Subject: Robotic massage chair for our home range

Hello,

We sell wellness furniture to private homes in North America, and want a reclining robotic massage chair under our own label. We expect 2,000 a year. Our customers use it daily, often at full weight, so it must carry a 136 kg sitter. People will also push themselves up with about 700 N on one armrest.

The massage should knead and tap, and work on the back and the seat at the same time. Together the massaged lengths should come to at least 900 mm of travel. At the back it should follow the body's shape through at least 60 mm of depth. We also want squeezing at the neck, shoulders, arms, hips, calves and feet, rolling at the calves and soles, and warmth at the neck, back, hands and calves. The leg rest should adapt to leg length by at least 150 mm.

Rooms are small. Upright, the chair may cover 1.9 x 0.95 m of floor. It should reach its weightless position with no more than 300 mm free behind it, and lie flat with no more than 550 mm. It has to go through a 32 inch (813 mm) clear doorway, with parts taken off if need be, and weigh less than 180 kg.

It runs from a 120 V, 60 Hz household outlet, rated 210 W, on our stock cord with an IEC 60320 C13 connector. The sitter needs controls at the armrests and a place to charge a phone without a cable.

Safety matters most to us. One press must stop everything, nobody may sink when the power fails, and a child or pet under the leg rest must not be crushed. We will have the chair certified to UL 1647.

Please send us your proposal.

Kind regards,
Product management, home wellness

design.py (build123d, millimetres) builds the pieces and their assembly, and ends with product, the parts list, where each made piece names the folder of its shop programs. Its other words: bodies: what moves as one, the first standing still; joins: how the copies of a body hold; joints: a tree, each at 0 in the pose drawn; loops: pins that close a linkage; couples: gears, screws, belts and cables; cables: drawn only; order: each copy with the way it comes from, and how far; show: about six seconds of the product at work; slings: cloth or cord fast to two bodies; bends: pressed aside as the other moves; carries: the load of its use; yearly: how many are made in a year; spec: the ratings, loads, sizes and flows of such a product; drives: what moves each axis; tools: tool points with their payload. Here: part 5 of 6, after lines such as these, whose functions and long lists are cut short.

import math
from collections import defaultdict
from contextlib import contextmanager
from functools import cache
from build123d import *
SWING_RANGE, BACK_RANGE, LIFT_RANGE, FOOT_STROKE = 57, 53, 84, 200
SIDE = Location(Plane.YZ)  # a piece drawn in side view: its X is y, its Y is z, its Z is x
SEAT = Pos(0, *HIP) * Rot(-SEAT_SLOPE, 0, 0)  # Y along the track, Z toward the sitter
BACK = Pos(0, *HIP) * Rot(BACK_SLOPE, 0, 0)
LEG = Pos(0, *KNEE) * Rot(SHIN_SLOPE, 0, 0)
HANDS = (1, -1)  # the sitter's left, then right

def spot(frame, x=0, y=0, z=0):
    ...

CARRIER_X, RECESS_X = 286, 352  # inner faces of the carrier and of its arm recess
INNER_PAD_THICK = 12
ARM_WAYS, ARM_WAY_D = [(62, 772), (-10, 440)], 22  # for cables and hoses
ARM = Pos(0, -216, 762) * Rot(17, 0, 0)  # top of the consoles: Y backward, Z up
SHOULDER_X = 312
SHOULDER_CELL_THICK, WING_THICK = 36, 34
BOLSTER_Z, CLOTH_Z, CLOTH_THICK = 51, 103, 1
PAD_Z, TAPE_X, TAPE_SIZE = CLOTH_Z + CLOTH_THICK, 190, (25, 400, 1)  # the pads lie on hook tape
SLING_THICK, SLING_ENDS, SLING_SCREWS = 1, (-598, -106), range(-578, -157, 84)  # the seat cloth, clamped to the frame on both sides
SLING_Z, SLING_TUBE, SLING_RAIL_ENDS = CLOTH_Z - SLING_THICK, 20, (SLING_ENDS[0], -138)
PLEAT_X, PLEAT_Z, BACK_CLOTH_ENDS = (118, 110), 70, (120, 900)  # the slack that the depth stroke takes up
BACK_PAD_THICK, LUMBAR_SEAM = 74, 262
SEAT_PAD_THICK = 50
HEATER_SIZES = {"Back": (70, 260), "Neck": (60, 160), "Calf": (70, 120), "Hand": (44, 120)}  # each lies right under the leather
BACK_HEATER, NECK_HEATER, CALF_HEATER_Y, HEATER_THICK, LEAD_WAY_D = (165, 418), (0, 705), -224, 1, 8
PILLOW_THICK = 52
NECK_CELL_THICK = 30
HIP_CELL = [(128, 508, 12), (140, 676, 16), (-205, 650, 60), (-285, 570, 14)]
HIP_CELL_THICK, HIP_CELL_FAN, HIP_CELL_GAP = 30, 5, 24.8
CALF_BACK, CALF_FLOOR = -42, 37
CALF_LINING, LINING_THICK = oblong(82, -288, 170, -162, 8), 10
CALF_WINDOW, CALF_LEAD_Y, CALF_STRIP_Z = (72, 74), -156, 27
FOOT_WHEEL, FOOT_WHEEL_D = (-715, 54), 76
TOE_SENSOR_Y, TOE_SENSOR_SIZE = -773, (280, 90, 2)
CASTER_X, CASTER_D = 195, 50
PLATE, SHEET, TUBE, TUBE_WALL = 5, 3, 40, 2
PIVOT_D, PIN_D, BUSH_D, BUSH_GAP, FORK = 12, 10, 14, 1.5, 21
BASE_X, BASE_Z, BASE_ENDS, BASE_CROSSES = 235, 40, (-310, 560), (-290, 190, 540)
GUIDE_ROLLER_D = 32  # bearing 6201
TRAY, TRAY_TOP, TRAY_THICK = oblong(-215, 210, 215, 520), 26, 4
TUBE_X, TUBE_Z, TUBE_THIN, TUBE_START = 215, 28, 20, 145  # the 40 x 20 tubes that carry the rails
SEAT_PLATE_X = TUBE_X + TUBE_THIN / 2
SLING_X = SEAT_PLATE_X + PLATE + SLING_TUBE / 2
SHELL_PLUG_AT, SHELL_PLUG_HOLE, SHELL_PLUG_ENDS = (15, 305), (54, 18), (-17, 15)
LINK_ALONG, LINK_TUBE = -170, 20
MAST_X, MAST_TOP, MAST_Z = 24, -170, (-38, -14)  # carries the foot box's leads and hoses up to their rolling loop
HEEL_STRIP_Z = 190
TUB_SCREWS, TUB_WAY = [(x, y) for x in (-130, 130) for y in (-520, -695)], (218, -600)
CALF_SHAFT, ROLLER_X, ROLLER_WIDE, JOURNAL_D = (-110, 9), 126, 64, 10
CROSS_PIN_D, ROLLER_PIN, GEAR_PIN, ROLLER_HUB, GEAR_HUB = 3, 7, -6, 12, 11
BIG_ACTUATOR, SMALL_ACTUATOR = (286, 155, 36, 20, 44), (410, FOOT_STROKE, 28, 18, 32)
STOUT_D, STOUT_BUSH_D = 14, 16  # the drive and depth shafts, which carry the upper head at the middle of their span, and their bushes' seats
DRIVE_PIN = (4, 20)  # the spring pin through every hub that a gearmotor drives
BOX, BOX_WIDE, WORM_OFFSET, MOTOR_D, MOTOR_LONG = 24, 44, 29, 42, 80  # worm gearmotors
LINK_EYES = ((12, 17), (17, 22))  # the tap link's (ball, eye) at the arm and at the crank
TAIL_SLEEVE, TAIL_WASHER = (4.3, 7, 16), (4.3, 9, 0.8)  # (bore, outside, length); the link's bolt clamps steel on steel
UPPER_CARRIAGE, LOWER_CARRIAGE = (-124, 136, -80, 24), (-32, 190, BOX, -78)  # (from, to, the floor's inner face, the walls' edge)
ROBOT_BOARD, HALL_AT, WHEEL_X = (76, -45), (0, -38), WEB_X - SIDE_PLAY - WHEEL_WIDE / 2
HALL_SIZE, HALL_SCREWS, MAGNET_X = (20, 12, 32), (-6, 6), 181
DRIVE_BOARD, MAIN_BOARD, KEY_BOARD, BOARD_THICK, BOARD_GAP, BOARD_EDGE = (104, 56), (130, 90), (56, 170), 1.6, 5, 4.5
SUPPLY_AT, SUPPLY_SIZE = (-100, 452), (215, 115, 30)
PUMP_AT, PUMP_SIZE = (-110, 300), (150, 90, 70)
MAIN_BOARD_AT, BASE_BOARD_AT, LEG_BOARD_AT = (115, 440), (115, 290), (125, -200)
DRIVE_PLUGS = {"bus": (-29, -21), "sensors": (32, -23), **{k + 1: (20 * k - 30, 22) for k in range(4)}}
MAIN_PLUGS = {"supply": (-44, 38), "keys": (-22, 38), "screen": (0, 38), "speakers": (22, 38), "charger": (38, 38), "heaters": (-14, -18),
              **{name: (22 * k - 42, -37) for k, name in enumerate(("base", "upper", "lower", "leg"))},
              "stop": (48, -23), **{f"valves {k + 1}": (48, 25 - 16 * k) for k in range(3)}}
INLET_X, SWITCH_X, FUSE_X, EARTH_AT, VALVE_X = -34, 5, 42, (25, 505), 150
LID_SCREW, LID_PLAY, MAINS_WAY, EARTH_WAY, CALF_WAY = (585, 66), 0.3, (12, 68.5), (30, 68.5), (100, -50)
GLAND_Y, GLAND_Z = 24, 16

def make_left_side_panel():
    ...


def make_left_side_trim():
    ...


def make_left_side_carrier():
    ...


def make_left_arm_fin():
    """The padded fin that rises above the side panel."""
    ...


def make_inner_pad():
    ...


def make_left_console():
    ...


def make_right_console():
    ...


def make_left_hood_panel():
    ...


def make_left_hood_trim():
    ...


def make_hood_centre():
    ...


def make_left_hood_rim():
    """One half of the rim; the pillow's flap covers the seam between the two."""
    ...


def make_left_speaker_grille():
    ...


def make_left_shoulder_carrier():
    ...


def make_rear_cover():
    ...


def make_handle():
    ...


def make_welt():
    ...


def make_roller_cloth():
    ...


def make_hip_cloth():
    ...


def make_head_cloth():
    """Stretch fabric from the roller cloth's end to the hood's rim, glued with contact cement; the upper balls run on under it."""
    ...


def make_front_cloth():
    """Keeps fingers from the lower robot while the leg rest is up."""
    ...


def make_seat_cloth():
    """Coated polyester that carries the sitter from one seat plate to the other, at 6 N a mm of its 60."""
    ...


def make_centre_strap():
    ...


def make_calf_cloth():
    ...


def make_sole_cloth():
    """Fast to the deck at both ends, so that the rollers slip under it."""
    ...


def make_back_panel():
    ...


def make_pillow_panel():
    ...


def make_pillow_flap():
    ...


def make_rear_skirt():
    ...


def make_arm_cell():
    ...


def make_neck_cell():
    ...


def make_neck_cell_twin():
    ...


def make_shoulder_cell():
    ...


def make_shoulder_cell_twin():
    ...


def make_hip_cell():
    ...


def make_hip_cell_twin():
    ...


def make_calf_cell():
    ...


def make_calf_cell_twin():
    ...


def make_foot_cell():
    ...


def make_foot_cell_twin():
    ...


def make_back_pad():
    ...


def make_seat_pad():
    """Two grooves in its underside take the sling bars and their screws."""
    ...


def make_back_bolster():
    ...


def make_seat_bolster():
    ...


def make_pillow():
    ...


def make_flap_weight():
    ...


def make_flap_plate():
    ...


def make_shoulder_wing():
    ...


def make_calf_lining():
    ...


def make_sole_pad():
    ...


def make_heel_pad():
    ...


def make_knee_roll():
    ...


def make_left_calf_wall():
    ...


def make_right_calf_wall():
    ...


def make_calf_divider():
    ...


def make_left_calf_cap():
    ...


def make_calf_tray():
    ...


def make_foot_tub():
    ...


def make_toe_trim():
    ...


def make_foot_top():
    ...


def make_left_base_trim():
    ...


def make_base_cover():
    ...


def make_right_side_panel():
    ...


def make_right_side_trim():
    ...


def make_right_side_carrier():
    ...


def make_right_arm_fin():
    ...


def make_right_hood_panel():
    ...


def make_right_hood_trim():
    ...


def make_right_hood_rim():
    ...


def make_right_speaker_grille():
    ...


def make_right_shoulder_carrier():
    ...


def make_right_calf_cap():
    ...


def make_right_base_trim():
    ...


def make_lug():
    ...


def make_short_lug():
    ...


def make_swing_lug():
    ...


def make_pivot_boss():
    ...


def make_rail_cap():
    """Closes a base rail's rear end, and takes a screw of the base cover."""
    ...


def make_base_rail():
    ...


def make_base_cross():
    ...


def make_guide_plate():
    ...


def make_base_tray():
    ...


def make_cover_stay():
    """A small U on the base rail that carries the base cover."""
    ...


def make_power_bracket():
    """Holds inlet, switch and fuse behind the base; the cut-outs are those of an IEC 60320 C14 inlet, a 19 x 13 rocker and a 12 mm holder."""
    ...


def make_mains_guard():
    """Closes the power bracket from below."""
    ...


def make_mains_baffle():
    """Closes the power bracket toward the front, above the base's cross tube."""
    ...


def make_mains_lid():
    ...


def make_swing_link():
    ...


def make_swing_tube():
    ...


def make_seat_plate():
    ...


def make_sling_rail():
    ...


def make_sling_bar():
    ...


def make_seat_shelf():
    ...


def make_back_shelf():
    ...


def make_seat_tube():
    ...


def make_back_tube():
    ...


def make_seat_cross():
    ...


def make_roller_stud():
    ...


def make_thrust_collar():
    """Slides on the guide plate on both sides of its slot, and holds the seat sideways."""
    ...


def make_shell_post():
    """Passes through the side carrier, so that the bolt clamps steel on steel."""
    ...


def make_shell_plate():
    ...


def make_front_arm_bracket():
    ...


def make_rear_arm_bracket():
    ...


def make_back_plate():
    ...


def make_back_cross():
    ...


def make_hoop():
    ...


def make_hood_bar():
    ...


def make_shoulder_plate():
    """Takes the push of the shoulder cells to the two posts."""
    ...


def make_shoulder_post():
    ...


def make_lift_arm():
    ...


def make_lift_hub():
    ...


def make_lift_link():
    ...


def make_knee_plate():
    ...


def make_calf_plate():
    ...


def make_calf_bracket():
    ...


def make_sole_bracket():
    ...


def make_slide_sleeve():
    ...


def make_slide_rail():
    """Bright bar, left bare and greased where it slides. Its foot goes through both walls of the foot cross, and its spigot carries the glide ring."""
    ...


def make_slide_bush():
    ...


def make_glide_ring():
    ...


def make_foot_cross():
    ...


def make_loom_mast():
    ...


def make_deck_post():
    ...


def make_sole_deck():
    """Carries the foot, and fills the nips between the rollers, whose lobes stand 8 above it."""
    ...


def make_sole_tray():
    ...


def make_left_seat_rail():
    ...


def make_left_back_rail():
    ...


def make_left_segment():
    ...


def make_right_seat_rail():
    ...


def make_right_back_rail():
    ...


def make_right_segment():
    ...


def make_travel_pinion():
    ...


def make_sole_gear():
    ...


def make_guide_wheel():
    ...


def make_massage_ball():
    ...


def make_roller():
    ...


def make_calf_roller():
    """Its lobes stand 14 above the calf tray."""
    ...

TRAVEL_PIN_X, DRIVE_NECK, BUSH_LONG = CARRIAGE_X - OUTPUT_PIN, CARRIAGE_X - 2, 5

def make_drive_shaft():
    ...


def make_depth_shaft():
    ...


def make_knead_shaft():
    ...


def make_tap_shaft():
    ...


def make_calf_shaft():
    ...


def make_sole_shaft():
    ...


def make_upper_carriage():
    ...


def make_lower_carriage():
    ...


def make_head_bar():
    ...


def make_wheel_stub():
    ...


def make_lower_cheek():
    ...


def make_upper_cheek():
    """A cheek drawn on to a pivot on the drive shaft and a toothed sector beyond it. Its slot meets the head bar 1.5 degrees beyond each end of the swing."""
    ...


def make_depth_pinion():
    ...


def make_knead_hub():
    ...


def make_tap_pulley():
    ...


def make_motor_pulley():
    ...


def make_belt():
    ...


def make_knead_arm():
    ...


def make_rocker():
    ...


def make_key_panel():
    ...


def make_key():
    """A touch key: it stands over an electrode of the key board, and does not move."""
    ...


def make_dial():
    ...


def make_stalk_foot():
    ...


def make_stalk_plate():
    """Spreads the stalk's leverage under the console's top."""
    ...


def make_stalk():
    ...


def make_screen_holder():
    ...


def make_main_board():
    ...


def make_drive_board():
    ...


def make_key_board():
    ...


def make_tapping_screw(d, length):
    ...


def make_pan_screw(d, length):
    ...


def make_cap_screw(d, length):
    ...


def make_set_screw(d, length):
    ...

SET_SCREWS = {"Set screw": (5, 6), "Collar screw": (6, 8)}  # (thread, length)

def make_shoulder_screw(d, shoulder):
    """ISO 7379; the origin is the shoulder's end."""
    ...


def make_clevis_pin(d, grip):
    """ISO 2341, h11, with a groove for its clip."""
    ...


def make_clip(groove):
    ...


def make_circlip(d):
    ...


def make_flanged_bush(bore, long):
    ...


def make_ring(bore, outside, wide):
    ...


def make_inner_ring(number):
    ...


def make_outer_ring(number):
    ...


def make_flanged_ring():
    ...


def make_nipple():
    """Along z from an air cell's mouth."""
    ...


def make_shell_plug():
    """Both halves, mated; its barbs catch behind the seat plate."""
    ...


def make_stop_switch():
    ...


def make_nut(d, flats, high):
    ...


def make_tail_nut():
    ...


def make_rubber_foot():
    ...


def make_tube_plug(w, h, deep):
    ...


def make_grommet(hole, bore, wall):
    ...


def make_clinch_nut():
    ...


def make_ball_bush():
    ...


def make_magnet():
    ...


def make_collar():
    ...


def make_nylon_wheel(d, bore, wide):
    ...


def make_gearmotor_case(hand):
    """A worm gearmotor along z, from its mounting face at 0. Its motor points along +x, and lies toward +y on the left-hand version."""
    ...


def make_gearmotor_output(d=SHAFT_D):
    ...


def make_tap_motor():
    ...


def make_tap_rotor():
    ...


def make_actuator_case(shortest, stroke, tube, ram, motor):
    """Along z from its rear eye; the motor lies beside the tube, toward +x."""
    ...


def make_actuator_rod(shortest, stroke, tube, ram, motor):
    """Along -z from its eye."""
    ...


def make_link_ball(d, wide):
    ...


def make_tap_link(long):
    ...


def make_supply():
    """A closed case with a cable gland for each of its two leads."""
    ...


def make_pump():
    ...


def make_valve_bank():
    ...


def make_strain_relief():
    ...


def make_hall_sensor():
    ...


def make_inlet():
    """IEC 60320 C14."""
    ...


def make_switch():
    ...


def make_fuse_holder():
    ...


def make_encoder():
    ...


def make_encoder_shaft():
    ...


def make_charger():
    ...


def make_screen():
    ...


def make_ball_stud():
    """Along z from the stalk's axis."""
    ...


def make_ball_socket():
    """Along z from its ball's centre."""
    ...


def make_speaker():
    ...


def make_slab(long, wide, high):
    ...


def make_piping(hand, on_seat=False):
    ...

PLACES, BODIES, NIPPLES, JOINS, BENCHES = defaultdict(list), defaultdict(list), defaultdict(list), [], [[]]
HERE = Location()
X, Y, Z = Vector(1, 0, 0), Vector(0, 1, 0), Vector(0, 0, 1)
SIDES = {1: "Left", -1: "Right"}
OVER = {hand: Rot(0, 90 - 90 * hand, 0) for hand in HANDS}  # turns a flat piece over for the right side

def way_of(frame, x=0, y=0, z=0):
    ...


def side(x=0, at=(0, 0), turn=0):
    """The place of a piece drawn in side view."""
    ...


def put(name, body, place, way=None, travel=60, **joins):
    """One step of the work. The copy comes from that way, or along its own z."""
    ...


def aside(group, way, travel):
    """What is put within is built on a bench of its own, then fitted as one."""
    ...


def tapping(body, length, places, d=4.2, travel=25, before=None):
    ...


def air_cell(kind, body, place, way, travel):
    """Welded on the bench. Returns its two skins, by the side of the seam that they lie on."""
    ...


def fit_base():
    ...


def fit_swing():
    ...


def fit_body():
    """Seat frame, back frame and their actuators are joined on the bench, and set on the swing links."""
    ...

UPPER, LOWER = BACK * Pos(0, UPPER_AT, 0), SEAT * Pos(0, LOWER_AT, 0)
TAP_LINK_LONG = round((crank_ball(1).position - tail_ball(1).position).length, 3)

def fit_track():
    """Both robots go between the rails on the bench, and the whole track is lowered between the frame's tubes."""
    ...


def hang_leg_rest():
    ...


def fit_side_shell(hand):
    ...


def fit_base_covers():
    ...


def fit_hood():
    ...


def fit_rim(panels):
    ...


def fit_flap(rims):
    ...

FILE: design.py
def fit_cloths(rims):
    seat_up, back_up = way_of(SEAT, z=1), way_of(BACK, z=1)
    bolsters = []
    for k, hand in enumerate(HANDS):
        bolsters.append(put("Back bolster", "back", BACK * Pos(0, 0, (BOLSTER_Z + CLOTH_Z) / 2) * OVER[hand], [30 * back_up - 60 * hand * X, 300 * back_up],
                            glue=f"Back shelf-{k + 1}"))
        put("Seat bolster", "seat", SEAT * Pos(0, 0, (BOLSTER_Z + SLING_Z) / 2) * OVER[hand], seat_up, 200, glue=f"Seat shelf-{k + 1}")
    sling = put("Seat cloth", "seat", SEAT * Pos(0, 0, SLING_Z), travel=200)
    for hand in HANDS:
        put("Sling bar", "seat", SEAT * Pos(hand * SLING_X, 0, CLOTH_Z), [10 * seat_up, 30 * seat_up - 120 * hand * X, 500 * seat_up])
        tapping("seat", 13, [SEAT * Pos(hand * SLING_X, along, CLOTH_Z + SHEET) for along in SLING_SCREWS])
    cloth = put("Roller cloth", "back", BACK * Pos(0, sum(BACK_CLOTH_ENDS) / 2, 0) * Rot(90, 0, 0), back_up, 200, glue=bolsters)
    put("Head cloth", "back", BACK * SIDE, back_up, 200, sew=cloth, glue=rims)
    put("Front cloth", "seat", SIDE, [way_of(SEAT, y=-28), 88 * Y + 400 * Z], sew=sling, glue="Seat cross-1")
    with aside("hip cloth", seat_up + back_up, 200):
        hip = put("Hip cloth", "back", SIDE, sew=[sling, cloth])
        put("Centre strap", "back", SIDE, X, 200, sew=[hip, sling, cloth])
    return ([put("Hook tape", "seat", SEAT * Pos(hand * TAPE_X, -370, CLOTH_Z), sew=sling) for hand in HANDS],
            [put("Hook tape", "back", BACK * Pos(hand * TAPE_X, 500, CLOTH_Z), glue=under) for hand, under in zip(HANDS, bolsters)])


def fit_pads(seat_tapes, back_tapes):
    back_up, face = way_of(BACK, z=1), PAD_Z + BACK_PAD_THICK
    with aside("seat pad", way_of(SEAT, z=1), 200):
        seat = put("Seat pad", "seat", SEAT * Pos(0, 0, PAD_Z + SEAT_PAD_THICK / 2), glue=seat_tapes)
        for hand in HANDS:
            put(f"{SIDES[hand]} seat piping", "seat", SEAT * Pos(0, 0, PAD_Z + SEAT_PAD_THICK + 1), glue=seat)
    with aside("back pad", back_up, 300):
        back = put("Back pad", "back", BACK * Pos(0, 0, PAD_Z + BACK_PAD_THICK / 2), glue=back_tapes)
        for hand in HANDS:
            at = BACK * Pos(hand * BACK_HEATER[0], BACK_HEATER[1], face)
            put("Back heater", "back", at * Pos(0, 0, -HEATER_THICK), glue=back)
            put("Back panel", "back", at, glue=back)
            put(f"{SIDES[hand]} piping", "back", BACK * Pos(0, 0, face + 1), glue=back)
        pillow = put("Pillow", "back", BACK * Pos(0, 0, face + PILLOW_THICK / 2), glue=back)
        at = BACK * Pos(*NECK_HEATER, face + PILLOW_THICK)
        put("Neck heater", "back", at * Pos(0, 0, -HEATER_THICK), glue=pillow)
        put("Pillow panel", "back", at, glue=pillow)
        for hand in HANDS:
            cell = air_cell("Neck", "back", BACK * Pos(0, 0, face + PILLOW_THICK + NECK_CELL_THICK / 2 - 2) * OVER[hand], back_up, 60)
            JOINS.append([cell[-hand], pillow, "glue"])
    for k, hand in enumerate(HANDS):
        outer = air_cell("Shoulder", "back", side(hand * (SHOULDER_X - PLATE - SHOULDER_CELL_THICK / 2)), -hand * X, 60)
        inner = air_cell("Shoulder", "back", side(hand * (SHOULDER_X - PLATE - 1.5 * SHOULDER_CELL_THICK)), back_up, 200)
        JOINS.extend([[outer[hand], f"Shoulder plate-{k + 1}", "glue"], [inner[hand], outer[-hand], "glue"]])
        x, tip = hand * (CARRIER_X - INNER_PAD_THICK - HIP_CELL_THICK / 2), HIP_CELL[3][0]
        outer = air_cell("Hip", "seat", side(x), [-60 * hand * X, 200 * Z], 60)
        inner = air_cell("Hip", "seat", Pos(x, tip, 0) * Rot(0, 0, hand * HIP_CELL_FAN) * side(-hand * HIP_CELL_GAP, (-tip, 0)), -hand * X, 60)
        JOINS.extend([[outer[hand], f"Inner pad-{k + 1}", "glue"], [inner[hand], outer[-hand], "sew"]])


fit_base()
fit_swing()
fit_body()
fit_base_covers()
HOOD_PANELS = fit_hood()
fit_side_shell(1)
fit_side_shell(-1)
fit_track()
hang_leg_rest()
HOOD_RIMS = fit_rim(HOOD_PANELS)
fit_pads(*fit_cloths(HOOD_RIMS))
fit_flap(HOOD_RIMS)


if __name__ == "__main__":
    assembly = Compound(children=[
        *[at * make_base_tray() for at in PLACES["Base tray"]],  # Base tray
        *[at * make_base_rail() for at in PLACES["Base rail"]],  # Base rail
        *[at * make_base_cross() for at in PLACES["Base cross"]],  # Base cross
        *[at * make_lug() for at in PLACES["Lug"]],  # Lug
        *[at * make_power_bracket() for at in PLACES["Power bracket"]],  # Power bracket
        *[at * make_mains_guard() for at in PLACES["Mains guard"]],  # Mains guard
        *[at * make_mains_baffle() for at in PLACES["Mains baffle"]],  # Mains baffle
        *[at * make_guide_plate() for at in PLACES["Guide plate"]],  # Guide plate
        *[at * make_swing_lug() for at in PLACES["Swing lug"]],  # Swing lug
        *[at * make_pivot_boss() for at in PLACES["Pivot boss"]],  # Pivot boss
        *[at * make_rail_cap() for at in PLACES["Rail cap"]],  # Rail cap
        *[at * make_cover_stay() for at in PLACES["Cover stay"]],  # Cover stay
        *[at * make_tube_plug(TUBE, TUBE, 10) for at in PLACES["Tube plug 40x40"]],  # Tube plug 40x40
        *[at * make_rubber_foot() for at in PLACES["Rubber foot"]],  # Rubber foot
        *[at * make_tapping_screw(4.2, 9.5) for at in PLACES["Tapping screw 4.2x9.5"]],  # Tapping screw 4.2x9.5
        *[at * make_nylon_wheel(CASTER_D, PIN_D + 0.2, 20) for at in PLACES["Caster"]],  # Caster
        *[at * make_clevis_pin(10, 31) for at in PLACES["Pin 10x31"]],  # Pin 10x31
        *[at * make_clip(8) for at in PLACES["Clip 8"]],  # Clip 8
        *[at * make_inlet() for at in PLACES["Inlet"]],  # Inlet
        *[at * make_pan_screw(3, 8) for at in PLACES["Pan screw M3x8"]],  # Pan screw M3x8
        *[at * make_switch() for at in PLACES["Mains switch"]],  # Mains switch
        *[at * make_fuse_holder() for at in PLACES["Fuse holder"]],  # Fuse holder
        *[at * make_nut(12, 18, 6) for at in PLACES["Fuse nut"]],  # Fuse nut
        *[at * make_grommet(10, 7, SHEET) for at in PLACES["Grommet 10"]],  # Grommet 10
        *[at * make_mains_lid() for at in PLACES["Mains lid"]],  # Mains lid
        *[at * make_strain_relief() for at in PLACES["Strain relief"]],  # Strain relief
        *[at * make_supply() for at in PLACES["Supply"]],  # Supply
        *[at * make_pump() for at in PLACES["Air pump"]],  # Air pump
        *[at * make_ring(4.3, 8, 0.5) for at in PLACES["Toothed washer"]],  # Toothed washer
        *[at * make_ring(4.3, 9, 1) for at in PLACES["Earth tag"]],  # Earth tag
        *[at * make_pan_screw(4, 6) for at in PLACES["Pan screw M4x6"]],  # Pan screw M4x6
        *[at * make_pan_screw(4, 12) for at in PLACES["Pan screw M4x12"]],  # Pan screw M4x12
        *[at * make_ring(3.2, 6, BOARD_GAP) for at in PLACES["Spacer"]],  # Spacer
        *[at * make_main_board() for at in PLACES["Main board"]],  # Main board
        *[at * make_pan_screw(3, 10) for at in PLACES["Pan screw M3x10"]],  # Pan screw M3x10
        *[at * make_drive_board() for at in PLACES["Drive board"]],  # Drive board
        *[at * make_swing_tube() for at in PLACES["Swing tube"]],  # Swing tube
        *[at * make_swing_link() for at in PLACES["Swing link"]],  # Swing link
        *[at * make_flanged_bush(12, 8) for at in PLACES["Bush 12x8"]],  # Bush 12x8
        *[at * make_flanged_bush(12, 5) for at in PLACES["Bush 12x5"]],  # Bush 12x5
        *[at * make_clevis_pin(12, 26.5) for at in PLACES["Pin 12x26.5"]],  # Pin 12x26.5
        *[at * make_clevis_pin(12, 23.5) for at in PLACES["Pin 12x23.5"]],  # Pin 12x23.5
        *[at * make_clip(10) for at in PLACES["Clip 10"]],  # Clip 10
        *[at * make_actuator_case(*BIG_ACTUATOR) for at in PLACES["Actuator case"]],  # Actuator case
        *[at * make_actuator_rod(*BIG_ACTUATOR) for at in PLACES["Actuator rod"]],  # Actuator rod
        *[at * make_seat_plate() for at in PLACES["Seat plate"]],  # Seat plate
        *[at * make_seat_cross() for at in PLACES["Seat cross"]],  # Seat cross
        *[at * make_seat_tube() for at in PLACES["Seat tube"]],  # Seat tube
        *[at * make_roller_stud() for at in PLACES["Roller stud"]],  # Roller stud
        *[at * make_shell_post() for at in PLACES["Shell post"]],  # Shell post
        *[at * make_sling_rail() for at in PLACES["Sling rail"]],  # Sling rail
        *[at * make_thrust_collar() for at in PLACES["Thrust collar"]],  # Thrust collar
        *[at * make_shell_plug() for at in PLACES["Shell plug"]],  # Shell plug
        *[at * make_tube_plug(TUBE, TUBE_THIN, 10) for at in PLACES["Tube plug 40x20"]],  # Tube plug 40x20
        *[at * make_valve_bank() for at in PLACES["Valve bank"]],  # Valve bank
        *[at * make_back_cross() for at in PLACES["Back cross"]],  # Back cross
        *[at * make_back_plate() for at in PLACES["Back plate"]],  # Back plate
        *[at * make_back_tube() for at in PLACES["Back tube"]],  # Back tube
        *[at * make_shoulder_post() for at in PLACES["Shoulder post"]],  # Shoulder post
        *[at * make_shoulder_plate() for at in PLACES["Shoulder plate"]],  # Shoulder plate
        *[at * make_hoop() for at in PLACES["Hoop"]],  # Hoop
        *[at * make_hood_bar() for at in PLACES["Hood bar"]],  # Hood bar
        *[at * make_lift_hub() for at in PLACES["Lift hub"]],  # Lift hub
        *[at * make_lift_arm() for at in PLACES["Lift arm"]],  # Lift arm
        *[at * make_clevis_pin(10, 49.5) for at in PLACES["Pin 10x49.5"]],  # Pin 10x49.5
        *[at * make_ring(12, GUIDE_ROLLER_D, 10) for at in PLACES["Guide roller"]],  # Guide roller
        *[at * make_shoulder_screw(12, 10) for at in PLACES["Shoulder screw 12x10"]],  # Shoulder screw 12x10
        *[at * make_base_cover() for at in PLACES["Base cover"]],  # Base cover
        *[at * make_rear_skirt() for at in PLACES["Rear skirt"]],  # Rear skirt
        *[at * make_tapping_screw(4.2, 13) for at in PLACES["Tapping screw 4.2x13"]],  # Tapping screw 4.2x13
        *[at * make_left_base_trim() for at in PLACES["Left base trim"]],  # Left base trim
        *[at * make_tapping_screw(4.2, 16) for at in PLACES["Tapping screw 4.2x16"]],  # Tapping screw 4.2x16
        *[at * make_right_base_trim() for at in PLACES["Right base trim"]],  # Right base trim
        *[at * make_rear_cover() for at in PLACES["Rear cover"]],  # Rear cover
        *[at * make_handle() for at in PLACES["Handle"]],  # Handle
        *[at * make_tapping_screw(4.2, 32) for at in PLACES["Tapping screw 4.2x32"]],  # Tapping screw 4.2x32
        *[at * make_welt() for at in PLACES["Welt"]],  # Welt
        *[at * make_hood_centre() for at in PLACES["Hood centre"]],  # Hood centre
        *[at * make_left_shoulder_carrier() for at in PLACES["Left shoulder carrier"]],  # Left shoulder carrier
        *[at * make_ring(8.4, 16, 1.6) for at in PLACES["Washer 8"]],  # Washer 8
        *[at * make_cap_screw(8, 16) for at in PLACES["Cap screw M8x16"]],  # Cap screw M8x16
        *[at * make_cap_screw(8, 20) for at in PLACES["Cap screw M8x20"]],  # Cap screw M8x20
        *[at * make_left_hood_panel() for at in PLACES["Left hood panel"]],  # Left hood panel
        *[at * make_left_hood_trim() for at in PLACES["Left hood trim"]],  # Left hood trim
        *[at * make_shoulder_wing() for at in PLACES["Shoulder wing"]],  # Shoulder wing
        *[at * make_right_shoulder_carrier() for at in PLACES["Right shoulder carrier"]],  # Right shoulder carrier
        *[at * make_right_hood_panel() for at in PLACES["Right hood panel"]],  # Right hood panel
        *[at * make_right_hood_trim() for at in PLACES["Right hood trim"]],  # Right hood trim
        *[at * make_left_side_carrier() for at in PLACES["Left side carrier"]],  # Left side carrier
        *[at * make_shell_plate() for at in PLACES["Shell plate"]],  # Shell plate
        *[at * make_front_arm_bracket() for at in PLACES["Front arm bracket"]],  # Front arm bracket
        *[at * make_rear_arm_bracket() for at in PLACES["Rear arm bracket"]],  # Rear arm bracket
        *[at * make_pan_screw(5, 12) for at in PLACES["Pan screw M5x12"]],  # Pan screw M5x12
        *[at * make_left_console() for at in PLACES["Left console"]],  # Left console
        *[at * make_key_panel() for at in PLACES["Key panel"]],  # Key panel
        *[at * make_key_board() for at in PLACES["Key board"]],  # Key board
        *[at * make_encoder() for at in PLACES["Encoder"]],  # Encoder
        *[at * make_encoder_shaft() for at in PLACES["Encoder shaft"]],  # Encoder shaft
        *[at * make_stop_switch() for at in PLACES["Stop switch"]],  # Stop switch
        *[at * make_nut(7, 10, 2) for at in PLACES["Encoder nut"]],  # Encoder nut
        *[at * make_dial() for at in PLACES["Dial"]],  # Dial
        *[at * make_key() for at in PLACES["Key"]],  # Key
        *[at * make_left_side_panel() for at in PLACES["Left side panel"]],  # Left side panel
        *[at * make_left_side_trim() for at in PLACES["Left side trim"]],  # Left side trim
        *[at * make_left_arm_fin() for at in PLACES["Left arm fin"]],  # Left arm fin
        *[at * make_inner_pad() for at in PLACES["Inner pad"]],  # Inner pad
        *[at * make_arm_cell() for at in PLACES["Arm cell"]],  # Arm cell
        *[at * make_nipple() for at in PLACES["Hose nipple"]],  # Hose nipple
        *[at * make_slab(*HEATER_SIZES["Hand"], HEATER_THICK) for at in PLACES["Hand heater"]],  # Hand heater
        *[at * make_cap_screw(8, 75) for at in PLACES["Cap screw M8x75"]],  # Cap screw M8x75
        *[at * make_right_side_carrier() for at in PLACES["Right side carrier"]],  # Right side carrier
        *[at * make_right_console() for at in PLACES["Right console"]],  # Right console
        *[at * make_charger() for at in PLACES["Charger"]],  # Charger
        *[at * make_stalk_foot() for at in PLACES["Stalk foot"]],  # Stalk foot
        *[at * make_stalk_plate() for at in PLACES["Stalk plate"]],  # Stalk plate
        *[at * make_pan_screw(5, 16) for at in PLACES["Pan screw M5x16"]],  # Pan screw M5x16
        *[at * make_stalk() for at in PLACES["Stalk"]],  # Stalk
        *[at * make_ball_stud() for at in PLACES["Ball stud"]],  # Ball stud
        *[at * make_ball_socket() for at in PLACES["Ball socket"]],  # Ball socket
        *[at * make_screen_holder() for at in PLACES["Screen holder"]],  # Screen holder
        *[at * make_screen() for at in PLACES["Screen"]],  # Screen
        *[at * make_right_side_panel() for at in PLACES["Right side panel"]],  # Right side panel
        *[at * make_right_side_trim() for at in PLACES["Right side trim"]],  # Right side trim
        *[at * make_right_arm_fin() for at in PLACES["Right arm fin"]],  # Right arm fin
        *[at * make_left_seat_rail() for at in PLACES["Left seat rail"]],  # Left seat rail
        *[at * make_left_segment() for at in PLACES["Left segment"]],  # Left segment
        *[at * make_ring(3.2, 9, 0.8) for at in PLACES["Knuckle washer"]],  # Knuckle washer
        *[at * make_tapping_screw(2.9, 6.5) for at in PLACES["Tapping screw 2.9x6.5"]],  # Tapping screw 2.9x6.5
        *[at * make_left_back_rail() for at in PLACES["Left back rail"]],  # Left back rail
        *[at * make_upper_carriage() for at in PLACES["Upper carriage"]],  # Upper carriage
        *[at * make_wheel_stub() for at in PLACES["Wheel stub"]],  # Wheel stub
        *[at * make_cap_screw(6, 12) for at in PLACES["Cap screw M6x12"]],  # Cap screw M6x12
        *[at * make_gearmotor_case(1) for at in PLACES["Travel motor"]],  # Travel motor
        *[at * make_gearmotor_output(STOUT_D) for at in PLACES["Travel motor output"]],  # Travel motor output
        *[at * make_cap_screw(4, 10) for at in PLACES["Cap screw M4x10"]],  # Cap screw M4x10
        *[at * make_gearmotor_case(-1) for at in PLACES["Depth motor"]],  # Depth motor
        *[at * make_gearmotor_output(STOUT_D) for at in PLACES["Depth motor output"]],  # Depth motor output
        *[at * make_flanged_bush(STOUT_D, 3) for at in PLACES["Bush 14x3"]],  # Bush 14x3
        *[at * make_depth_pinion() for at in PLACES["Depth pinion"]],  # Depth pinion
        *[at * make_depth_shaft() for at in PLACES["Depth shaft"]],  # Depth shaft
        *[at * make_set_screw(*SET_SCREWS["Set screw"]) for at in PLACES["Set screw"]],  # Set screw
        *[at * make_ring(2.4, DRIVE_PIN[0] + 0.04, DRIVE_PIN[1]) for at in PLACES["Drive pin"]],  # Drive pin
        *[at * make_gearmotor_case(1) for at in PLACES["Knead motor"]],  # Knead motor
        *[at * make_gearmotor_output() for at in PLACES["Knead motor output"]],  # Knead motor output
        *[at * make_upper_cheek() for at in PLACES["Upper cheek"]],  # Upper cheek
        *[at * make_tap_motor() for at in PLACES["Tap motor"]],  # Tap motor
        *[at * make_tap_rotor() for at in PLACES["Tap rotor"]],  # Tap rotor
        *[at * make_motor_pulley() for at in PLACES["Motor pulley"]],  # Motor pulley
        *[at * make_tap_shaft() for at in PLACES["Tap shaft"]],  # Tap shaft
        *[at * make_tap_pulley() for at in PLACES["Tap pulley"]],  # Tap pulley
        *[at * make_belt() for at in PLACES["Belt"]],  # Belt
        *[at * make_flanged_ring() for at in PLACES["Bearing F6801 outer"]],  # Bearing F6801 outer
        *[at * make_inner_ring("F6801") for at in PLACES["Bearing F6801 inner"]],  # Bearing F6801 inner
        *[at * make_circlip(12) for at in PLACES["Circlip 12"]],  # Circlip 12
        *[at * make_knead_shaft() for at in PLACES["Knead shaft"]],  # Knead shaft
        *[at * make_outer_ring(6805) for at in PLACES["Bearing 6805 outer"]],  # Bearing 6805 outer
        *[at * make_inner_ring(6805) for at in PLACES["Bearing 6805 inner"]],  # Bearing 6805 inner
        *[at * make_knead_arm() for at in PLACES["Knead arm"]],  # Knead arm
        *[at * make_tapping_screw(2.9, 9.5) for at in PLACES["Tapping screw 2.9x9.5"]],  # Tapping screw 2.9x9.5
        *[at * make_knead_hub() for at in PLACES["Knead hub"]],  # Knead hub
        *[at * make_circlip(25) for at in PLACES["Circlip 25"]],  # Circlip 25
        *[at * make_head_bar() for at in PLACES["Head bar"]],  # Head bar
        *[at * make_tap_link(TAP_LINK_LONG) for at in PLACES["Tap link"]],  # Tap link
        *[at * make_link_ball(LINK_EYES[0][0], 11) for at in PLACES["Link ball"]],  # Link ball
        *[at * make_link_ball(LINK_EYES[1][0], 7) for at in PLACES["Crank bearing"]],  # Crank bearing
        *[at * make_ring(*TAIL_SLEEVE) for at in PLACES["Tail sleeve"]],  # Tail sleeve
        *[at * make_ring(*TAIL_WASHER) for at in PLACES["Washer 4"]],  # Washer 4
        *[at * make_cap_screw(4, 35) for at in PLACES["Cap screw M4x35"]],  # Cap screw M4x35
        *[at * make_tail_nut() for at in PLACES["Tail nut"]],  # Tail nut
        *[at * make_cap_screw(4, 20) for at in PLACES["Cap screw M4x20"]],  # Cap screw M4x20
        *[at * make_collar() for at in PLACES["Collar"]],  # Collar
        *[at * make_set_screw(*SET_SCREWS["Collar screw"]) for at in PLACES["Collar screw"]],  # Collar screw
        *[at * make_rocker() for at in PLACES["Rocker"]],  # Rocker
        *[at * make_massage_ball() for at in PLACES["Massage ball"]],  # Massage ball
        *[at * make_ball_bush() for at in PLACES["Ball bush"]],  # Ball bush
        *[at * make_shoulder_screw(8, 25) for at in PLACES["Shoulder screw 8x25"]],  # Shoulder screw 8x25
        *[at * make_shoulder_screw(8, 12) for at in PLACES["Shoulder screw 8x12"]],  # Shoulder screw 8x12
        *[at * make_drive_shaft() for at in PLACES["Drive shaft"]],  # Drive shaft
        *[at * make_travel_pinion() for at in PLACES["Travel pinion"]],  # Travel pinion
        *[at * make_guide_wheel() for at in PLACES["Guide wheel"]],  # Guide wheel
        *[at * make_hall_sensor() for at in PLACES["Hall sensor"]],  # Hall sensor
        *[at * make_pan_screw(3, 35) for at in PLACES["Pan screw M3x35"]],  # Pan screw M3x35
        *[at * make_lower_carriage() for at in PLACES["Lower carriage"]],  # Lower carriage
        *[at * make_lower_cheek() for at in PLACES["Lower cheek"]],  # Lower cheek
        *[at * make_slab(60, 8, 8) for at in PLACES["Bumper switch"]],  # Bumper switch
        *[at * make_right_seat_rail() for at in PLACES["Right seat rail"]],  # Right seat rail
        *[at * make_right_segment() for at in PLACES["Right segment"]],  # Right segment
        *[at * make_right_back_rail() for at in PLACES["Right back rail"]],  # Right back rail
        *[at * make_magnet() for at in PLACES["Magnet"]],  # Magnet
        *[at * make_seat_shelf() for at in PLACES["Seat shelf"]],  # Seat shelf
        *[at * make_back_shelf() for at in PLACES["Back shelf"]],  # Back shelf
        *[at * make_calf_plate() for at in PLACES["Calf plate"]],  # Calf plate
        *[at * make_calf_bracket() for at in PLACES["Calf bracket"]],  # Calf bracket
        *[at * make_short_lug() for at in PLACES["Short lug"]],  # Short lug
        *[at * make_knee_plate() for at in PLACES["Knee plate"]],  # Knee plate
        *[at * make_slide_sleeve() for at in PLACES["Slide sleeve"]],  # Slide sleeve
        *[at * make_slide_bush() for at in PLACES["Slide bush"]],  # Slide bush
        *[at * make_pan_screw(3, 5) for at in PLACES["Pan screw M3x5"]],  # Pan screw M3x5
        *[at * make_gearmotor_case(-1) for at in PLACES["Calf motor"]],  # Calf motor
        *[at * make_gearmotor_output() for at in PLACES["Calf motor output"]],  # Calf motor output
        *[at * make_cap_screw(4, 12) for at in PLACES["Cap screw M4x12"]],  # Cap screw M4x12
        *[at * make_grommet(26, 21, PLATE) for at in PLACES["Grommet 26"]],  # Grommet 26
        *[at * make_sole_tray() for at in PLACES["Sole tray"]],  # Sole tray
        *[at * make_sole_bracket() for at in PLACES["Sole bracket"]],  # Sole bracket
        *[at * make_foot_cross() for at in PLACES["Foot cross"]],  # Foot cross
        *[at * make_slide_rail() for at in PLACES["Slide rail"]],  # Slide rail
        *[at * make_deck_post() for at in PLACES["Deck post"]],  # Deck post
        *[at * make_loom_mast() for at in PLACES["Loom mast"]],  # Loom mast
        *[at * make_clinch_nut() for at in PLACES["Clinch nut"]],  # Clinch nut
        *[at * make_gearmotor_case(-1) for at in PLACES["Sole motor"]],  # Sole motor
        *[at * make_gearmotor_output() for at in PLACES["Sole motor output"]],  # Sole motor output
        *[at * make_sole_gear() for at in PLACES["Sole gear"]],  # Sole gear
        *[at * make_roller() for at in PLACES["Roller"]],  # Roller
        *[at * make_sole_shaft() for at in PLACES["Sole shaft"]],  # Sole shaft
        *[at * make_flanged_bush(JOURNAL_D, BUSH_LONG) for at in PLACES["Bush 10x5"]],  # Bush 10x5
        *[at * make_sole_deck() for at in PLACES["Sole deck"]],  # Sole deck
        *[at * make_sole_cloth() for at in PLACES["Sole cloth"]],  # Sole cloth
        *[at * make_ring(1.8, CROSS_PIN_D + 0.04, 18) for at in PLACES["Spring pin"]],  # Spring pin
        *[at * make_nylon_wheel(FOOT_WHEEL_D, 8.15, 15.6) for at in PLACES["Foot wheel"]],  # Foot wheel
        *[at * make_shoulder_screw(8, 16) for at in PLACES["Shoulder screw 8x16"]],  # Shoulder screw 8x16
        *[at * make_nut(6, 10, 5.2) for at in PLACES["Lock nut"]],  # Lock nut
        *[at * make_foot_tub() for at in PLACES["Foot tub"]],  # Foot tub
        *[at * make_pan_screw(4, 8) for at in PLACES["Pan screw M4x8"]],  # Pan screw M4x8
        *[at * make_toe_trim() for at in PLACES["Toe trim"]],  # Toe trim
        *[at * make_foot_top() for at in PLACES["Foot top"]],  # Foot top
        *[at * make_sole_pad() for at in PLACES["Sole pad"]],  # Sole pad
        *[at * make_foot_cell() for at in PLACES["Foot cell"]],  # Foot cell
        *[at * make_foot_cell_twin() for at in PLACES["Foot cell twin"]],  # Foot cell twin
        *[at * make_heel_pad() for at in PLACES["Heel pad"]],  # Heel pad
        *[at * make_slab(400, 14, 4) for at in PLACES["Pinch strip"]],  # Pinch strip
        *[at * make_slab(*TOE_SENSOR_SIZE) for at in PLACES["Toe sensor"]],  # Toe sensor
        *[at * make_glide_ring() for at in PLACES["Glide ring"]],  # Glide ring
        *[at * make_ring(8.4, 24, 2) for at in PLACES["Wide washer"]],  # Wide washer
        *[at * make_actuator_case(*SMALL_ACTUATOR) for at in PLACES["Foot actuator case"]],  # Foot actuator case
        *[at * make_actuator_rod(*SMALL_ACTUATOR) for at in PLACES["Foot actuator rod"]],  # Foot actuator rod
        *[at * make_lift_link() for at in PLACES["Lift link"]],  # Lift link
        *[at * make_tube_plug(LINK_TUBE, LINK_TUBE, 6) for at in PLACES["Tube plug 20x20"]],  # Tube plug 20x20

        *[at * make_calf_roller() for at in PLACES["Calf roller"]],  # Calf roller
        *[at * make_calf_shaft() for at in PLACES["Calf shaft"]],  # Calf shaft
        *[at * make_calf_tray() for at in PLACES["Calf tray"]],  # Calf tray
        *[at * make_calf_divider() for at in PLACES["Calf divider"]],  # Calf divider
        *[at * make_left_calf_wall() for at in PLACES["Left calf wall"]],  # Left calf wall
        *[at * make_left_calf_cap() for at in PLACES["Left calf cap"]],  # Left calf cap
        *[at * make_slab(*HEATER_SIZES["Calf"], HEATER_THICK) for at in PLACES["Calf heater"]],  # Calf heater
        *[at * make_calf_lining() for at in PLACES["Calf lining"]],  # Calf lining
        *[at * make_calf_cloth() for at in PLACES["Calf cloth"]],  # Calf cloth
        *[at * make_knee_roll() for at in PLACES["Knee roll"]],  # Knee roll
        *[at * make_calf_cell() for at in PLACES["Calf cell"]],  # Calf cell
        *[at * make_calf_cell_twin() for at in PLACES["Calf cell twin"]],  # Calf cell twin
        *[at * make_right_calf_wall() for at in PLACES["Right calf wall"]],  # Right calf wall
        *[at * make_right_calf_cap() for at in PLACES["Right calf cap"]],  # Right calf cap
        *[at * make_left_hood_rim() for at in PLACES["Left hood rim"]],  # Left hood rim
        *[at * make_speaker() for at in PLACES["Speaker"]],  # Speaker
        *[at * make_left_speaker_grille() for at in PLACES["Left speaker grille"]],  # Left speaker grille
        *[at * make_right_hood_rim() for at in PLACES["Right hood rim"]],  # Right hood rim
        *[at * make_right_speaker_grille() for at in PLACES["Right speaker grille"]],  # Right speaker grille
        *[at * make_back_bolster() for at in PLACES["Back bolster"]],  # Back bolster
        *[at * make_seat_bolster() for at in PLACES["Seat bolster"]],  # Seat bolster
        *[at * make_seat_cloth() for at in PLACES["Seat cloth"]],  # Seat cloth
        *[at * make_sling_bar() for at in PLACES["Sling bar"]],  # Sling bar
        *[at * make_roller_cloth() for at in PLACES["Roller cloth"]],  # Roller cloth
        *[at * make_head_cloth() for at in PLACES["Head cloth"]],  # Head cloth
        *[at * make_front_cloth() for at in PLACES["Front cloth"]],  # Front cloth
        *[at * make_hip_cloth() for at in PLACES["Hip cloth"]],  # Hip cloth
        *[at * make_slab(*TAPE_SIZE) for at in PLACES["Hook tape"]],  # Hook tape
        *[at * make_centre_strap() for at in PLACES["Centre strap"]],  # Centre strap
        *[at * make_seat_pad() for at in PLACES["Seat pad"]],  # Seat pad
        *[at * make_piping(1, True) for at in PLACES["Left seat piping"]],  # Left seat piping
        *[at * make_piping(-1, True) for at in PLACES["Right seat piping"]],  # Right seat piping
        *[at * make_back_pad() for at in PLACES["Back pad"]],  # Back pad
        *[at * make_back_panel() for at in PLACES["Back panel"]],  # Back panel
        *[at * make_pillow() for at in PLACES["Pillow"]],  # Pillow
        *[at * make_pillow_panel() for at in PLACES["Pillow panel"]],  # Pillow panel
        *[at * make_slab(*HEATER_SIZES["Neck"], HEATER_THICK) for at in PLACES["Neck heater"]],  # Neck heater
        *[at * make_slab(*HEATER_SIZES["Back"], HEATER_THICK) for at in PLACES["Back heater"]],  # Back heater
        *[at * make_piping(1) for at in PLACES["Left piping"]],  # Left piping
        *[at * make_neck_cell() for at in PLACES["Neck cell"]],  # Neck cell
        *[at * make_neck_cell_twin() for at in PLACES["Neck cell twin"]],  # Neck cell twin
        *[at * make_piping(-1) for at in PLACES["Right piping"]],  # Right piping
        *[at * make_shoulder_cell() for at in PLACES["Shoulder cell"]],  # Shoulder cell
        *[at * make_shoulder_cell_twin() for at in PLACES["Shoulder cell twin"]],  # Shoulder cell twin
        *[at * make_hip_cell() for at in PLACES["Hip cell"]],  # Hip cell
        *[at * make_hip_cell_twin() for at in PLACES["Hip cell twin"]],  # Hip cell twin
        *[at * make_pillow_flap() for at in PLACES["Pillow flap"]],  # Pillow flap
        *[at * make_flap_plate() for at in PLACES["Flap plate"]],  # Flap plate
        *[at * make_flap_weight() for at in PLACES["Flap weight"]],  # Flap weight
    ])


# ---- Harness: all

MAIN_AT, BASE_AT = (Pos(*at, TRAY_TOP + BOARD_GAP) for at in (MAIN_BOARD_AT, BASE_BOARD_AT))
LEG_AT, KEYS_AT = PLACES["Drive board"][3], PLACES["Key board"][0]
HOSE = "#2b2b2f plastic"


def on(body, frame, *points):
    return [(body, Vector(spot(frame, *point))) for point in points]


def plug(body, board_at, at, high=16):
    """Out of a plug on a board."""
    return on(body, board_at, (*at, BOARD_THICK), (*at, high))


def cable(d, *legs, finish="black rubber"):
    points = [point for leg in legs for point in leg]
    ways = [(b[1] - a[1]).normalized() for a, b in zip(points, points[1:])]
    return {"d": d, "finish": finish, "through": [[body, [round(v, 1) for v in at], [round(v, 3) for v in (a + b).normalized()]]
            for (body, at), a, b in zip(points, [ways[0], *ways], [*ways, ways[-1]])]}


def riser(lane):
    """Side by side from the base, round the foot of the swing links and up along them to the seat; tied down on the base and on the swing."""
    x = 86 + 7.5 * lane
    return on("base", HERE, (x, 235, 66), (x, 206, 68), (x, 170, 68), (x, 60, 48), (x, -140, 36), (x, -178, 58)) + on("swing", HERE, (x, -152, 84),
            (x, -113, 112), (x, -28, 172))


def from_main(name, lane):
    x, y = MAIN_PLUGS[name]
    return plug("base", MAIN_AT, (x, y), 14) + on("base", MAIN_AT, (x, y - 16, 27)) + on("base", HERE, (86 + 7.5 * lane, 355, 60)) + riser(lane)


def forward(lane):
    """From the top of the riser, forward under the seat."""
    x = 86 + 7.5 * lane
    return on("seat", HERE, (x, -8, 200), (x, -32, 220), (x, -110, 220))


def over_hip(lane, x):
    return on("seat", HERE, (86 + 7.5 * lane, 40, 208), (x, 160, 240)) + on("back", BACK, (x, -10, -62), (x, 70, -96))


def shell_plug(hand, k, out):
    """Way k of six: into a shell plug from the seat's side, or out of it toward the shell."""
    (y, z), (inner, outer), face = SHELL_PLUG_AT, SHELL_PLUG_ENDS, SEAT_PLATE_X + PLATE
    return on("seat", HERE, *((hand * (face + x), y + 8.5 * (k - 2.5), z) for x in ((outer, outer + 16) if out else (inner - 18, inner))))


def to_shell(hand, name, lane, k):
    """From the main board to a shell plug."""
    return from_main(name, lane) + on("seat", HERE, (86 + 7.5 * lane, -6, 205), (hand * 165, 3 * k - 12, 262)) + shell_plug(hand, k, False)


def to_arm(hand, k, shift):
    """From a shell plug, up inside the side shell and behind the rear arm bracket, to the hole behind the console."""
    (top_y, top_z), (low_y, low_z) = ARM_WAYS
    return shell_plug(hand, k, True) + on("seat", HERE, (hand * 268, low_y + shift, low_z - 34), (hand * 288, low_y + shift, low_z),
                                          (hand * 312, low_y + 8 + shift, low_z - shift), (hand * 335, 85 + shift, 485 - shift), (hand * 368, 85 + shift, 600),
                                          (hand * 370, top_y + shift - 6, top_z - 30), (hand * 354, top_y + shift, top_z))


def into_console(hand, k, shift):
    return to_arm(hand, k, shift) + on("seat", ARM, (hand * 338, 275 + shift / 2, -45))


def over_knee(x, y):
    """From a tie on the seat's front cross tube, in a slack bow, through the calf plate's grommet: 280 lie free, of which the full lift takes 240."""
    return on("seat", HERE, (x, -360, 284), (x + 84, -396, 360)) + on("calf", LEG, (x + 30, y - 8, -72), (x, y, -56), (x, y, -38))


def over_slide(z):
    """A rolling loop that gives the foot's whole stroke: tied to the calf plate at its lower end, and to the top of the loom mast. z is its layer."""
    x, r, low, middle = MAST_X + SHEET + 4, 18, -258, -10
    top, turn = low + FOOT_STROKE / 2, middle - z
    calf = [(x + 2 * r, low + 30, middle + turn), (x + 2 * r, low, middle + turn), (x + 2 * r, low - turn, middle), (x + 2 * r, low, z), (x + 2 * r, top, z)]
    return on("calf", LEG, *calf) + on("foot", LEG, (x + r, top + r, z), (x, top, z), (x, MAST_TOP - 15, z), (x, -295, z), (x, -390, z), (x, -432, z + 36))


def motor_end(body, place, hand):
    return on(body, place, (BOX + MOTOR_LONG + 14, hand * WORM_OFFSET, BOX_WIDE / 2), (BOX + MOTOR_LONG, hand * WORM_OFFSET, BOX_WIDE / 2))


def actuator_end(body, place, size):
    beside, end = (size[2] + size[4]) / 2 + 2, 66 + 2.2 * size[4]
    return on(body, place, (beside, 0, end + 16), (beside, 0, end))


def mains():
    def wire(colour, *points):
        return cable(2.5, on("base", HERE, *points), finish=f"{colour} plastic")

    end, (x, z) = SUPPLY_AT[0] + SUPPLY_SIZE[0] / 2, MAINS_WAY
    lead, out = ((SUPPLY_AT[1] + hand * GLAND_Y, TRAY_TOP + GLAND_Z) for hand in HANDS)
    stripped = BASE_ENDS[1] + 8  # the supply's lead keeps its sheath until it is inside the mains box
    return [wire("brown", (INLET_X + 7, 590, 54), (INLET_X + 9, 574, 52), (20, 568, 52), (FUSE_X, 570, 54), (FUSE_X, 582, 56)),
            wire("brown", (FUSE_X - 6, 588, 56), (20, 586, 56), (SWITCH_X, 585, 55), (SWITCH_X, 595, 53)),
            wire("brown", (SWITCH_X, 595, 59), (SWITCH_X + 4, 580, 66), (x + 1.5, stripped, z - 1)),
            wire("blue", (INLET_X - 7, 590, 54), (INLET_X - 3, 576, 62), (0, 577, 67), (x - 1.5, stripped, z - 1)),
            wire("green", (INLET_X, 590, 58), (INLET_X + 4, 580, 70), (2, 580, 72), (x, stripped, z + 1.6)),
            wire("green", (INLET_X, 590, 58), (INLET_X + 4, 583, 72), (20, 582, 73), *((EARTH_WAY[0], BASE_ENDS[1] + dy, EARTH_WAY[1]) for dy in (5, -8)),
                 (38, 520, 66), (EARTH_AT[0] + 16, EARTH_AT[1], 40), (EARTH_AT[0] + 4, EARTH_AT[1], TRAY_TOP + 1)),
            cable(7, on("base", HERE, (x, stripped, z), (x, BASE_ENDS[1] - 12, z), (x + 8, 520, z), (end + 30, lead[0] + 14, 52), (end + 16, *lead), (end, *lead))),
            cable(6, on("base", HERE, (end, *out), (end + 20, *out), (48, 470, 62)), plug("base", MAIN_AT, MAIN_PLUGS["supply"])[::-1])]


def base_cables():
    pump = on("base", Pos(*PUMP_AT, TRAY_TOP), (90, 0, 36), (60, 0, 36))
    tilt, back, lift = (actuator_end(f"{name} actuator", place, BIG_ACTUATOR) for name, place in zip(("tilt", "back", "lift"), PLACES["Actuator case"]))
    lead = [plug("base", BASE_AT, DRIVE_PLUGS[k]) for k in (1, 2, 3, 4)]
    return [cable(6, plug("base", MAIN_AT, MAIN_PLUGS["base"]), on("base", HERE, (66, 380, 62), (66, 290, 62)),
                  plug("base", BASE_AT, DRIVE_PLUGS["bus"])[::-1]),
            cable(4, lead[0], on("base", HERE, (60, 308, 64)), pump),
            cable(5, lead[1], on("base", HERE, (80, 280, 70), (40, 235, 72), (-40, 225, 72), (-76, 170, 74), (-74, 20, 110)), tilt),
            cable(5, lead[2], on("base", HERE, (110, 290, 66)), riser(0), on("seat", HERE, (84, 40, 176), (56, 120, 172), (24, 124, 196)), back),
            cable(5, lead[3], on("base", HERE, (130, 290, 66)), riser(1),
                  on("seat", HERE, (92, -10, 200), (88, -40, 222), (86, -104, 222), (56, -130, 230), (-60, -170, 232), (-100, -166, 212)), lift)]


def robot_cables(k, robot, frame):
    body, head = f"{robot} carriage", "upper head" if robot == "upper" else "lower carriage"
    board_at = PLACES["Drive board"][1 + k]
    lead = [plug(body, board_at, DRIVE_PLUGS[n]) for n in (1, 2, 3, 4)]
    travel, knead = (motor_end(part, PLACES[f"{name} motor"][k], 1) for part, name in ((body, "Travel"), (head, "Knead")))
    tap = on(head, PLACES["Tap motor"][k], (0, 0, -82), (0, 0, -66))
    sensors = plug(body, board_at, DRIVE_PLUGS["sensors"])
    if robot == "upper":  # a bow of 200, of which the head's whole swing takes 170
        to_tap = on(body, frame, (-113, 89, -21), (-102, 100, -8), (-100, 114, 12), (-102, 134, 18), (-105, 152, 2)) + on(head, frame, (-107, 162, -26),
                (-107, 174, -40), (-102, 186, -44)) + tap[1:]
    else:
        to_tap = on(body, frame, (-112, 110, -28), (-104, 170, -40)) + tap
    round_wall = [(-132, 140, -62), (-158, 142, -50)] if robot == "upper" else [(-132, 108, -84), (-158, 100, -84)]
    cables = [cable(4, lead[0], on(body, frame, (-108, 30, -40), (-80, -10, -50)), on(head, frame, (-45, -46, -45), (-12, -56, -34)),
                    knead) if robot == "lower" else
              cable(4, lead[0], on(body, frame, (-108, 34, -45), (-70, 10, -62)), on(head, frame, (-38, -20, -62), (-14, -52, -56)), knead),
              cable(4, lead[1], on(body, frame, (-108, 72, -45), (-90, 104, -72), (0, 104, -75), (90, 112, -70), (120, 130, -45)), travel),
              cable(4, lead[2], to_tap),
              cable(3, sensors, on(body, frame, *round_wall, (-162, 60, -42), (-162, HALL_AT[0] + HALL_SIZE[0] / 2, HALL_AT[1])))]
    if robot == "upper":
        cables.append(cable(4, lead[3], on(body, frame, (-116, 84, -8), (-120, 44, -36)), motor_end(body, PLACES["Depth motor"][0], -1)[1:]))
    else:
        cables.append(cable(2.5, sensors, on(body, frame, (-134, 150, -44), (-140, 188, -40), (-147.5, LOWER_CARRIAGE[1] + 4, HALL_AT[1]))))
    return cables


def trunk_cables():
    upper_loop = on("back", BACK, (-170, 300, -96), (-170, 500, -96)) + on("upper carriage", UPPER, (-170, 190, -96), (-140, 250, -96), (-100, 200, -96),
            (-112, 150, -66), (-116, 70, -60))
    lower_loop = on("seat", HERE, (101, 20, 200), (70, 120, 250), (-110, 130, 275)) + on("lower carriage", LOWER, (-126, 230, -66), (-118, 70, -62))
    knee = on("seat", HERE, (108.5, -280, 268)) + over_knee(105, -50) + on("calf", LEG, (120, -52, -22), (168, -70, -22), (168, -150, -4), (150, -196, -4))
    return [cable(7, from_main("upper", 4), on("seat", HERE, (116, 50, 194), (76, 128, 160), (-40, 150, 196)), over_hip(4, -170)[1:], upper_loop,
                  plug("upper carriage", PLACES["Drive board"][1], DRIVE_PLUGS["bus"])[::-1]),
            cable(7, from_main("lower", 2), lower_loop, plug("lower carriage", PLACES["Drive board"][2], DRIVE_PLUGS["bus"])[::-1]),
            cable(7, from_main("leg", 3), forward(3), knee, plug("calf", LEG_AT, DRIVE_PLUGS["bus"])[::-1])]


def leg_cables():
    lead = [plug("calf", LEG_AT, DRIVE_PLUGS[n]) for n in (1, 2, 3, 4)]
    sensors = plug("calf", LEG_AT, DRIVE_PLUGS["sensors"])
    sole = over_slide(-22) + on("foot", HERE, (28, -566, 140), (16, -590, 180), (6, -618, 204))
    under_tub = on("foot", HERE, (211, TUB_WAY[1], 30), (200, TUB_WAY[1], 33))  # the foot box's three sensors are wired in a chain
    through_tub = on("foot", HERE, (170, -536, 118), (204, -548, 122), (220, -580, 100), (*TUB_WAY, 50), (*TUB_WAY, 35)) + under_tub
    return [cable(4, lead[0], on("calf", LEG, (92, -214, -2)), sole, motor_end("foot", PLACES["Sole motor"][0], -1)[1:]),
            cable(4, lead[1], on("calf", LEG, (70, -204, 0), (0, -196, 2), (-28, -182, -12)),
                  actuator_end("calf", PLACES["Foot actuator case"][0], SMALL_ACTUATOR)),
            cable(4, lead[2], on("calf", LEG, (88, -170, -14), (86, -40, -24), (78, 6, -20)), motor_end("calf", PLACES["Calf motor"][0], -1)),
            *(cable(2.5, lead[3], on("calf", LEG, (hand * 112, -176, 14), (hand * ROLLER_X, CALF_LEAD_Y - 1, 28), (hand * ROLLER_X, CALF_LEAD_Y, 40),
                                     (hand * ROLLER_X, CALF_HEATER_Y + HEATER_SIZES["Calf"][1] / 2, CALF_FLOOR + LINING_THICK + 0.5))) for hand in HANDS),
            cable(2.5, sensors, on("calf", LEG, (162, -200, -14), (160, -290, -30), (156, -292, -50), (154, -282, -50))),
            cable(2.5, sensors, on("calf", LEG, (164, -200, -10), (164, -284, -14), (164, -294, -4), (164, -291, CALF_STRIP_Z - 7))),
            cable(2.5, sensors, on("calf", LEG, (120, -200, 2), (80, -208, 0)), over_slide(-18), through_tub),
            cable(2.5, through_tub[::-1], on("foot", HERE, (166, -505, 160), (168, -462, 214), (168, -449, 209), (168, -450.5, HEEL_STRIP_Z + 7))),
            cable(2.5, under_tub[::-1], on("foot", HERE, (210, -630, 31), (180, -700, 33), (TOE_SENSOR_SIZE[0] / 2, TOE_SENSOR_Y + 30, 35)))]
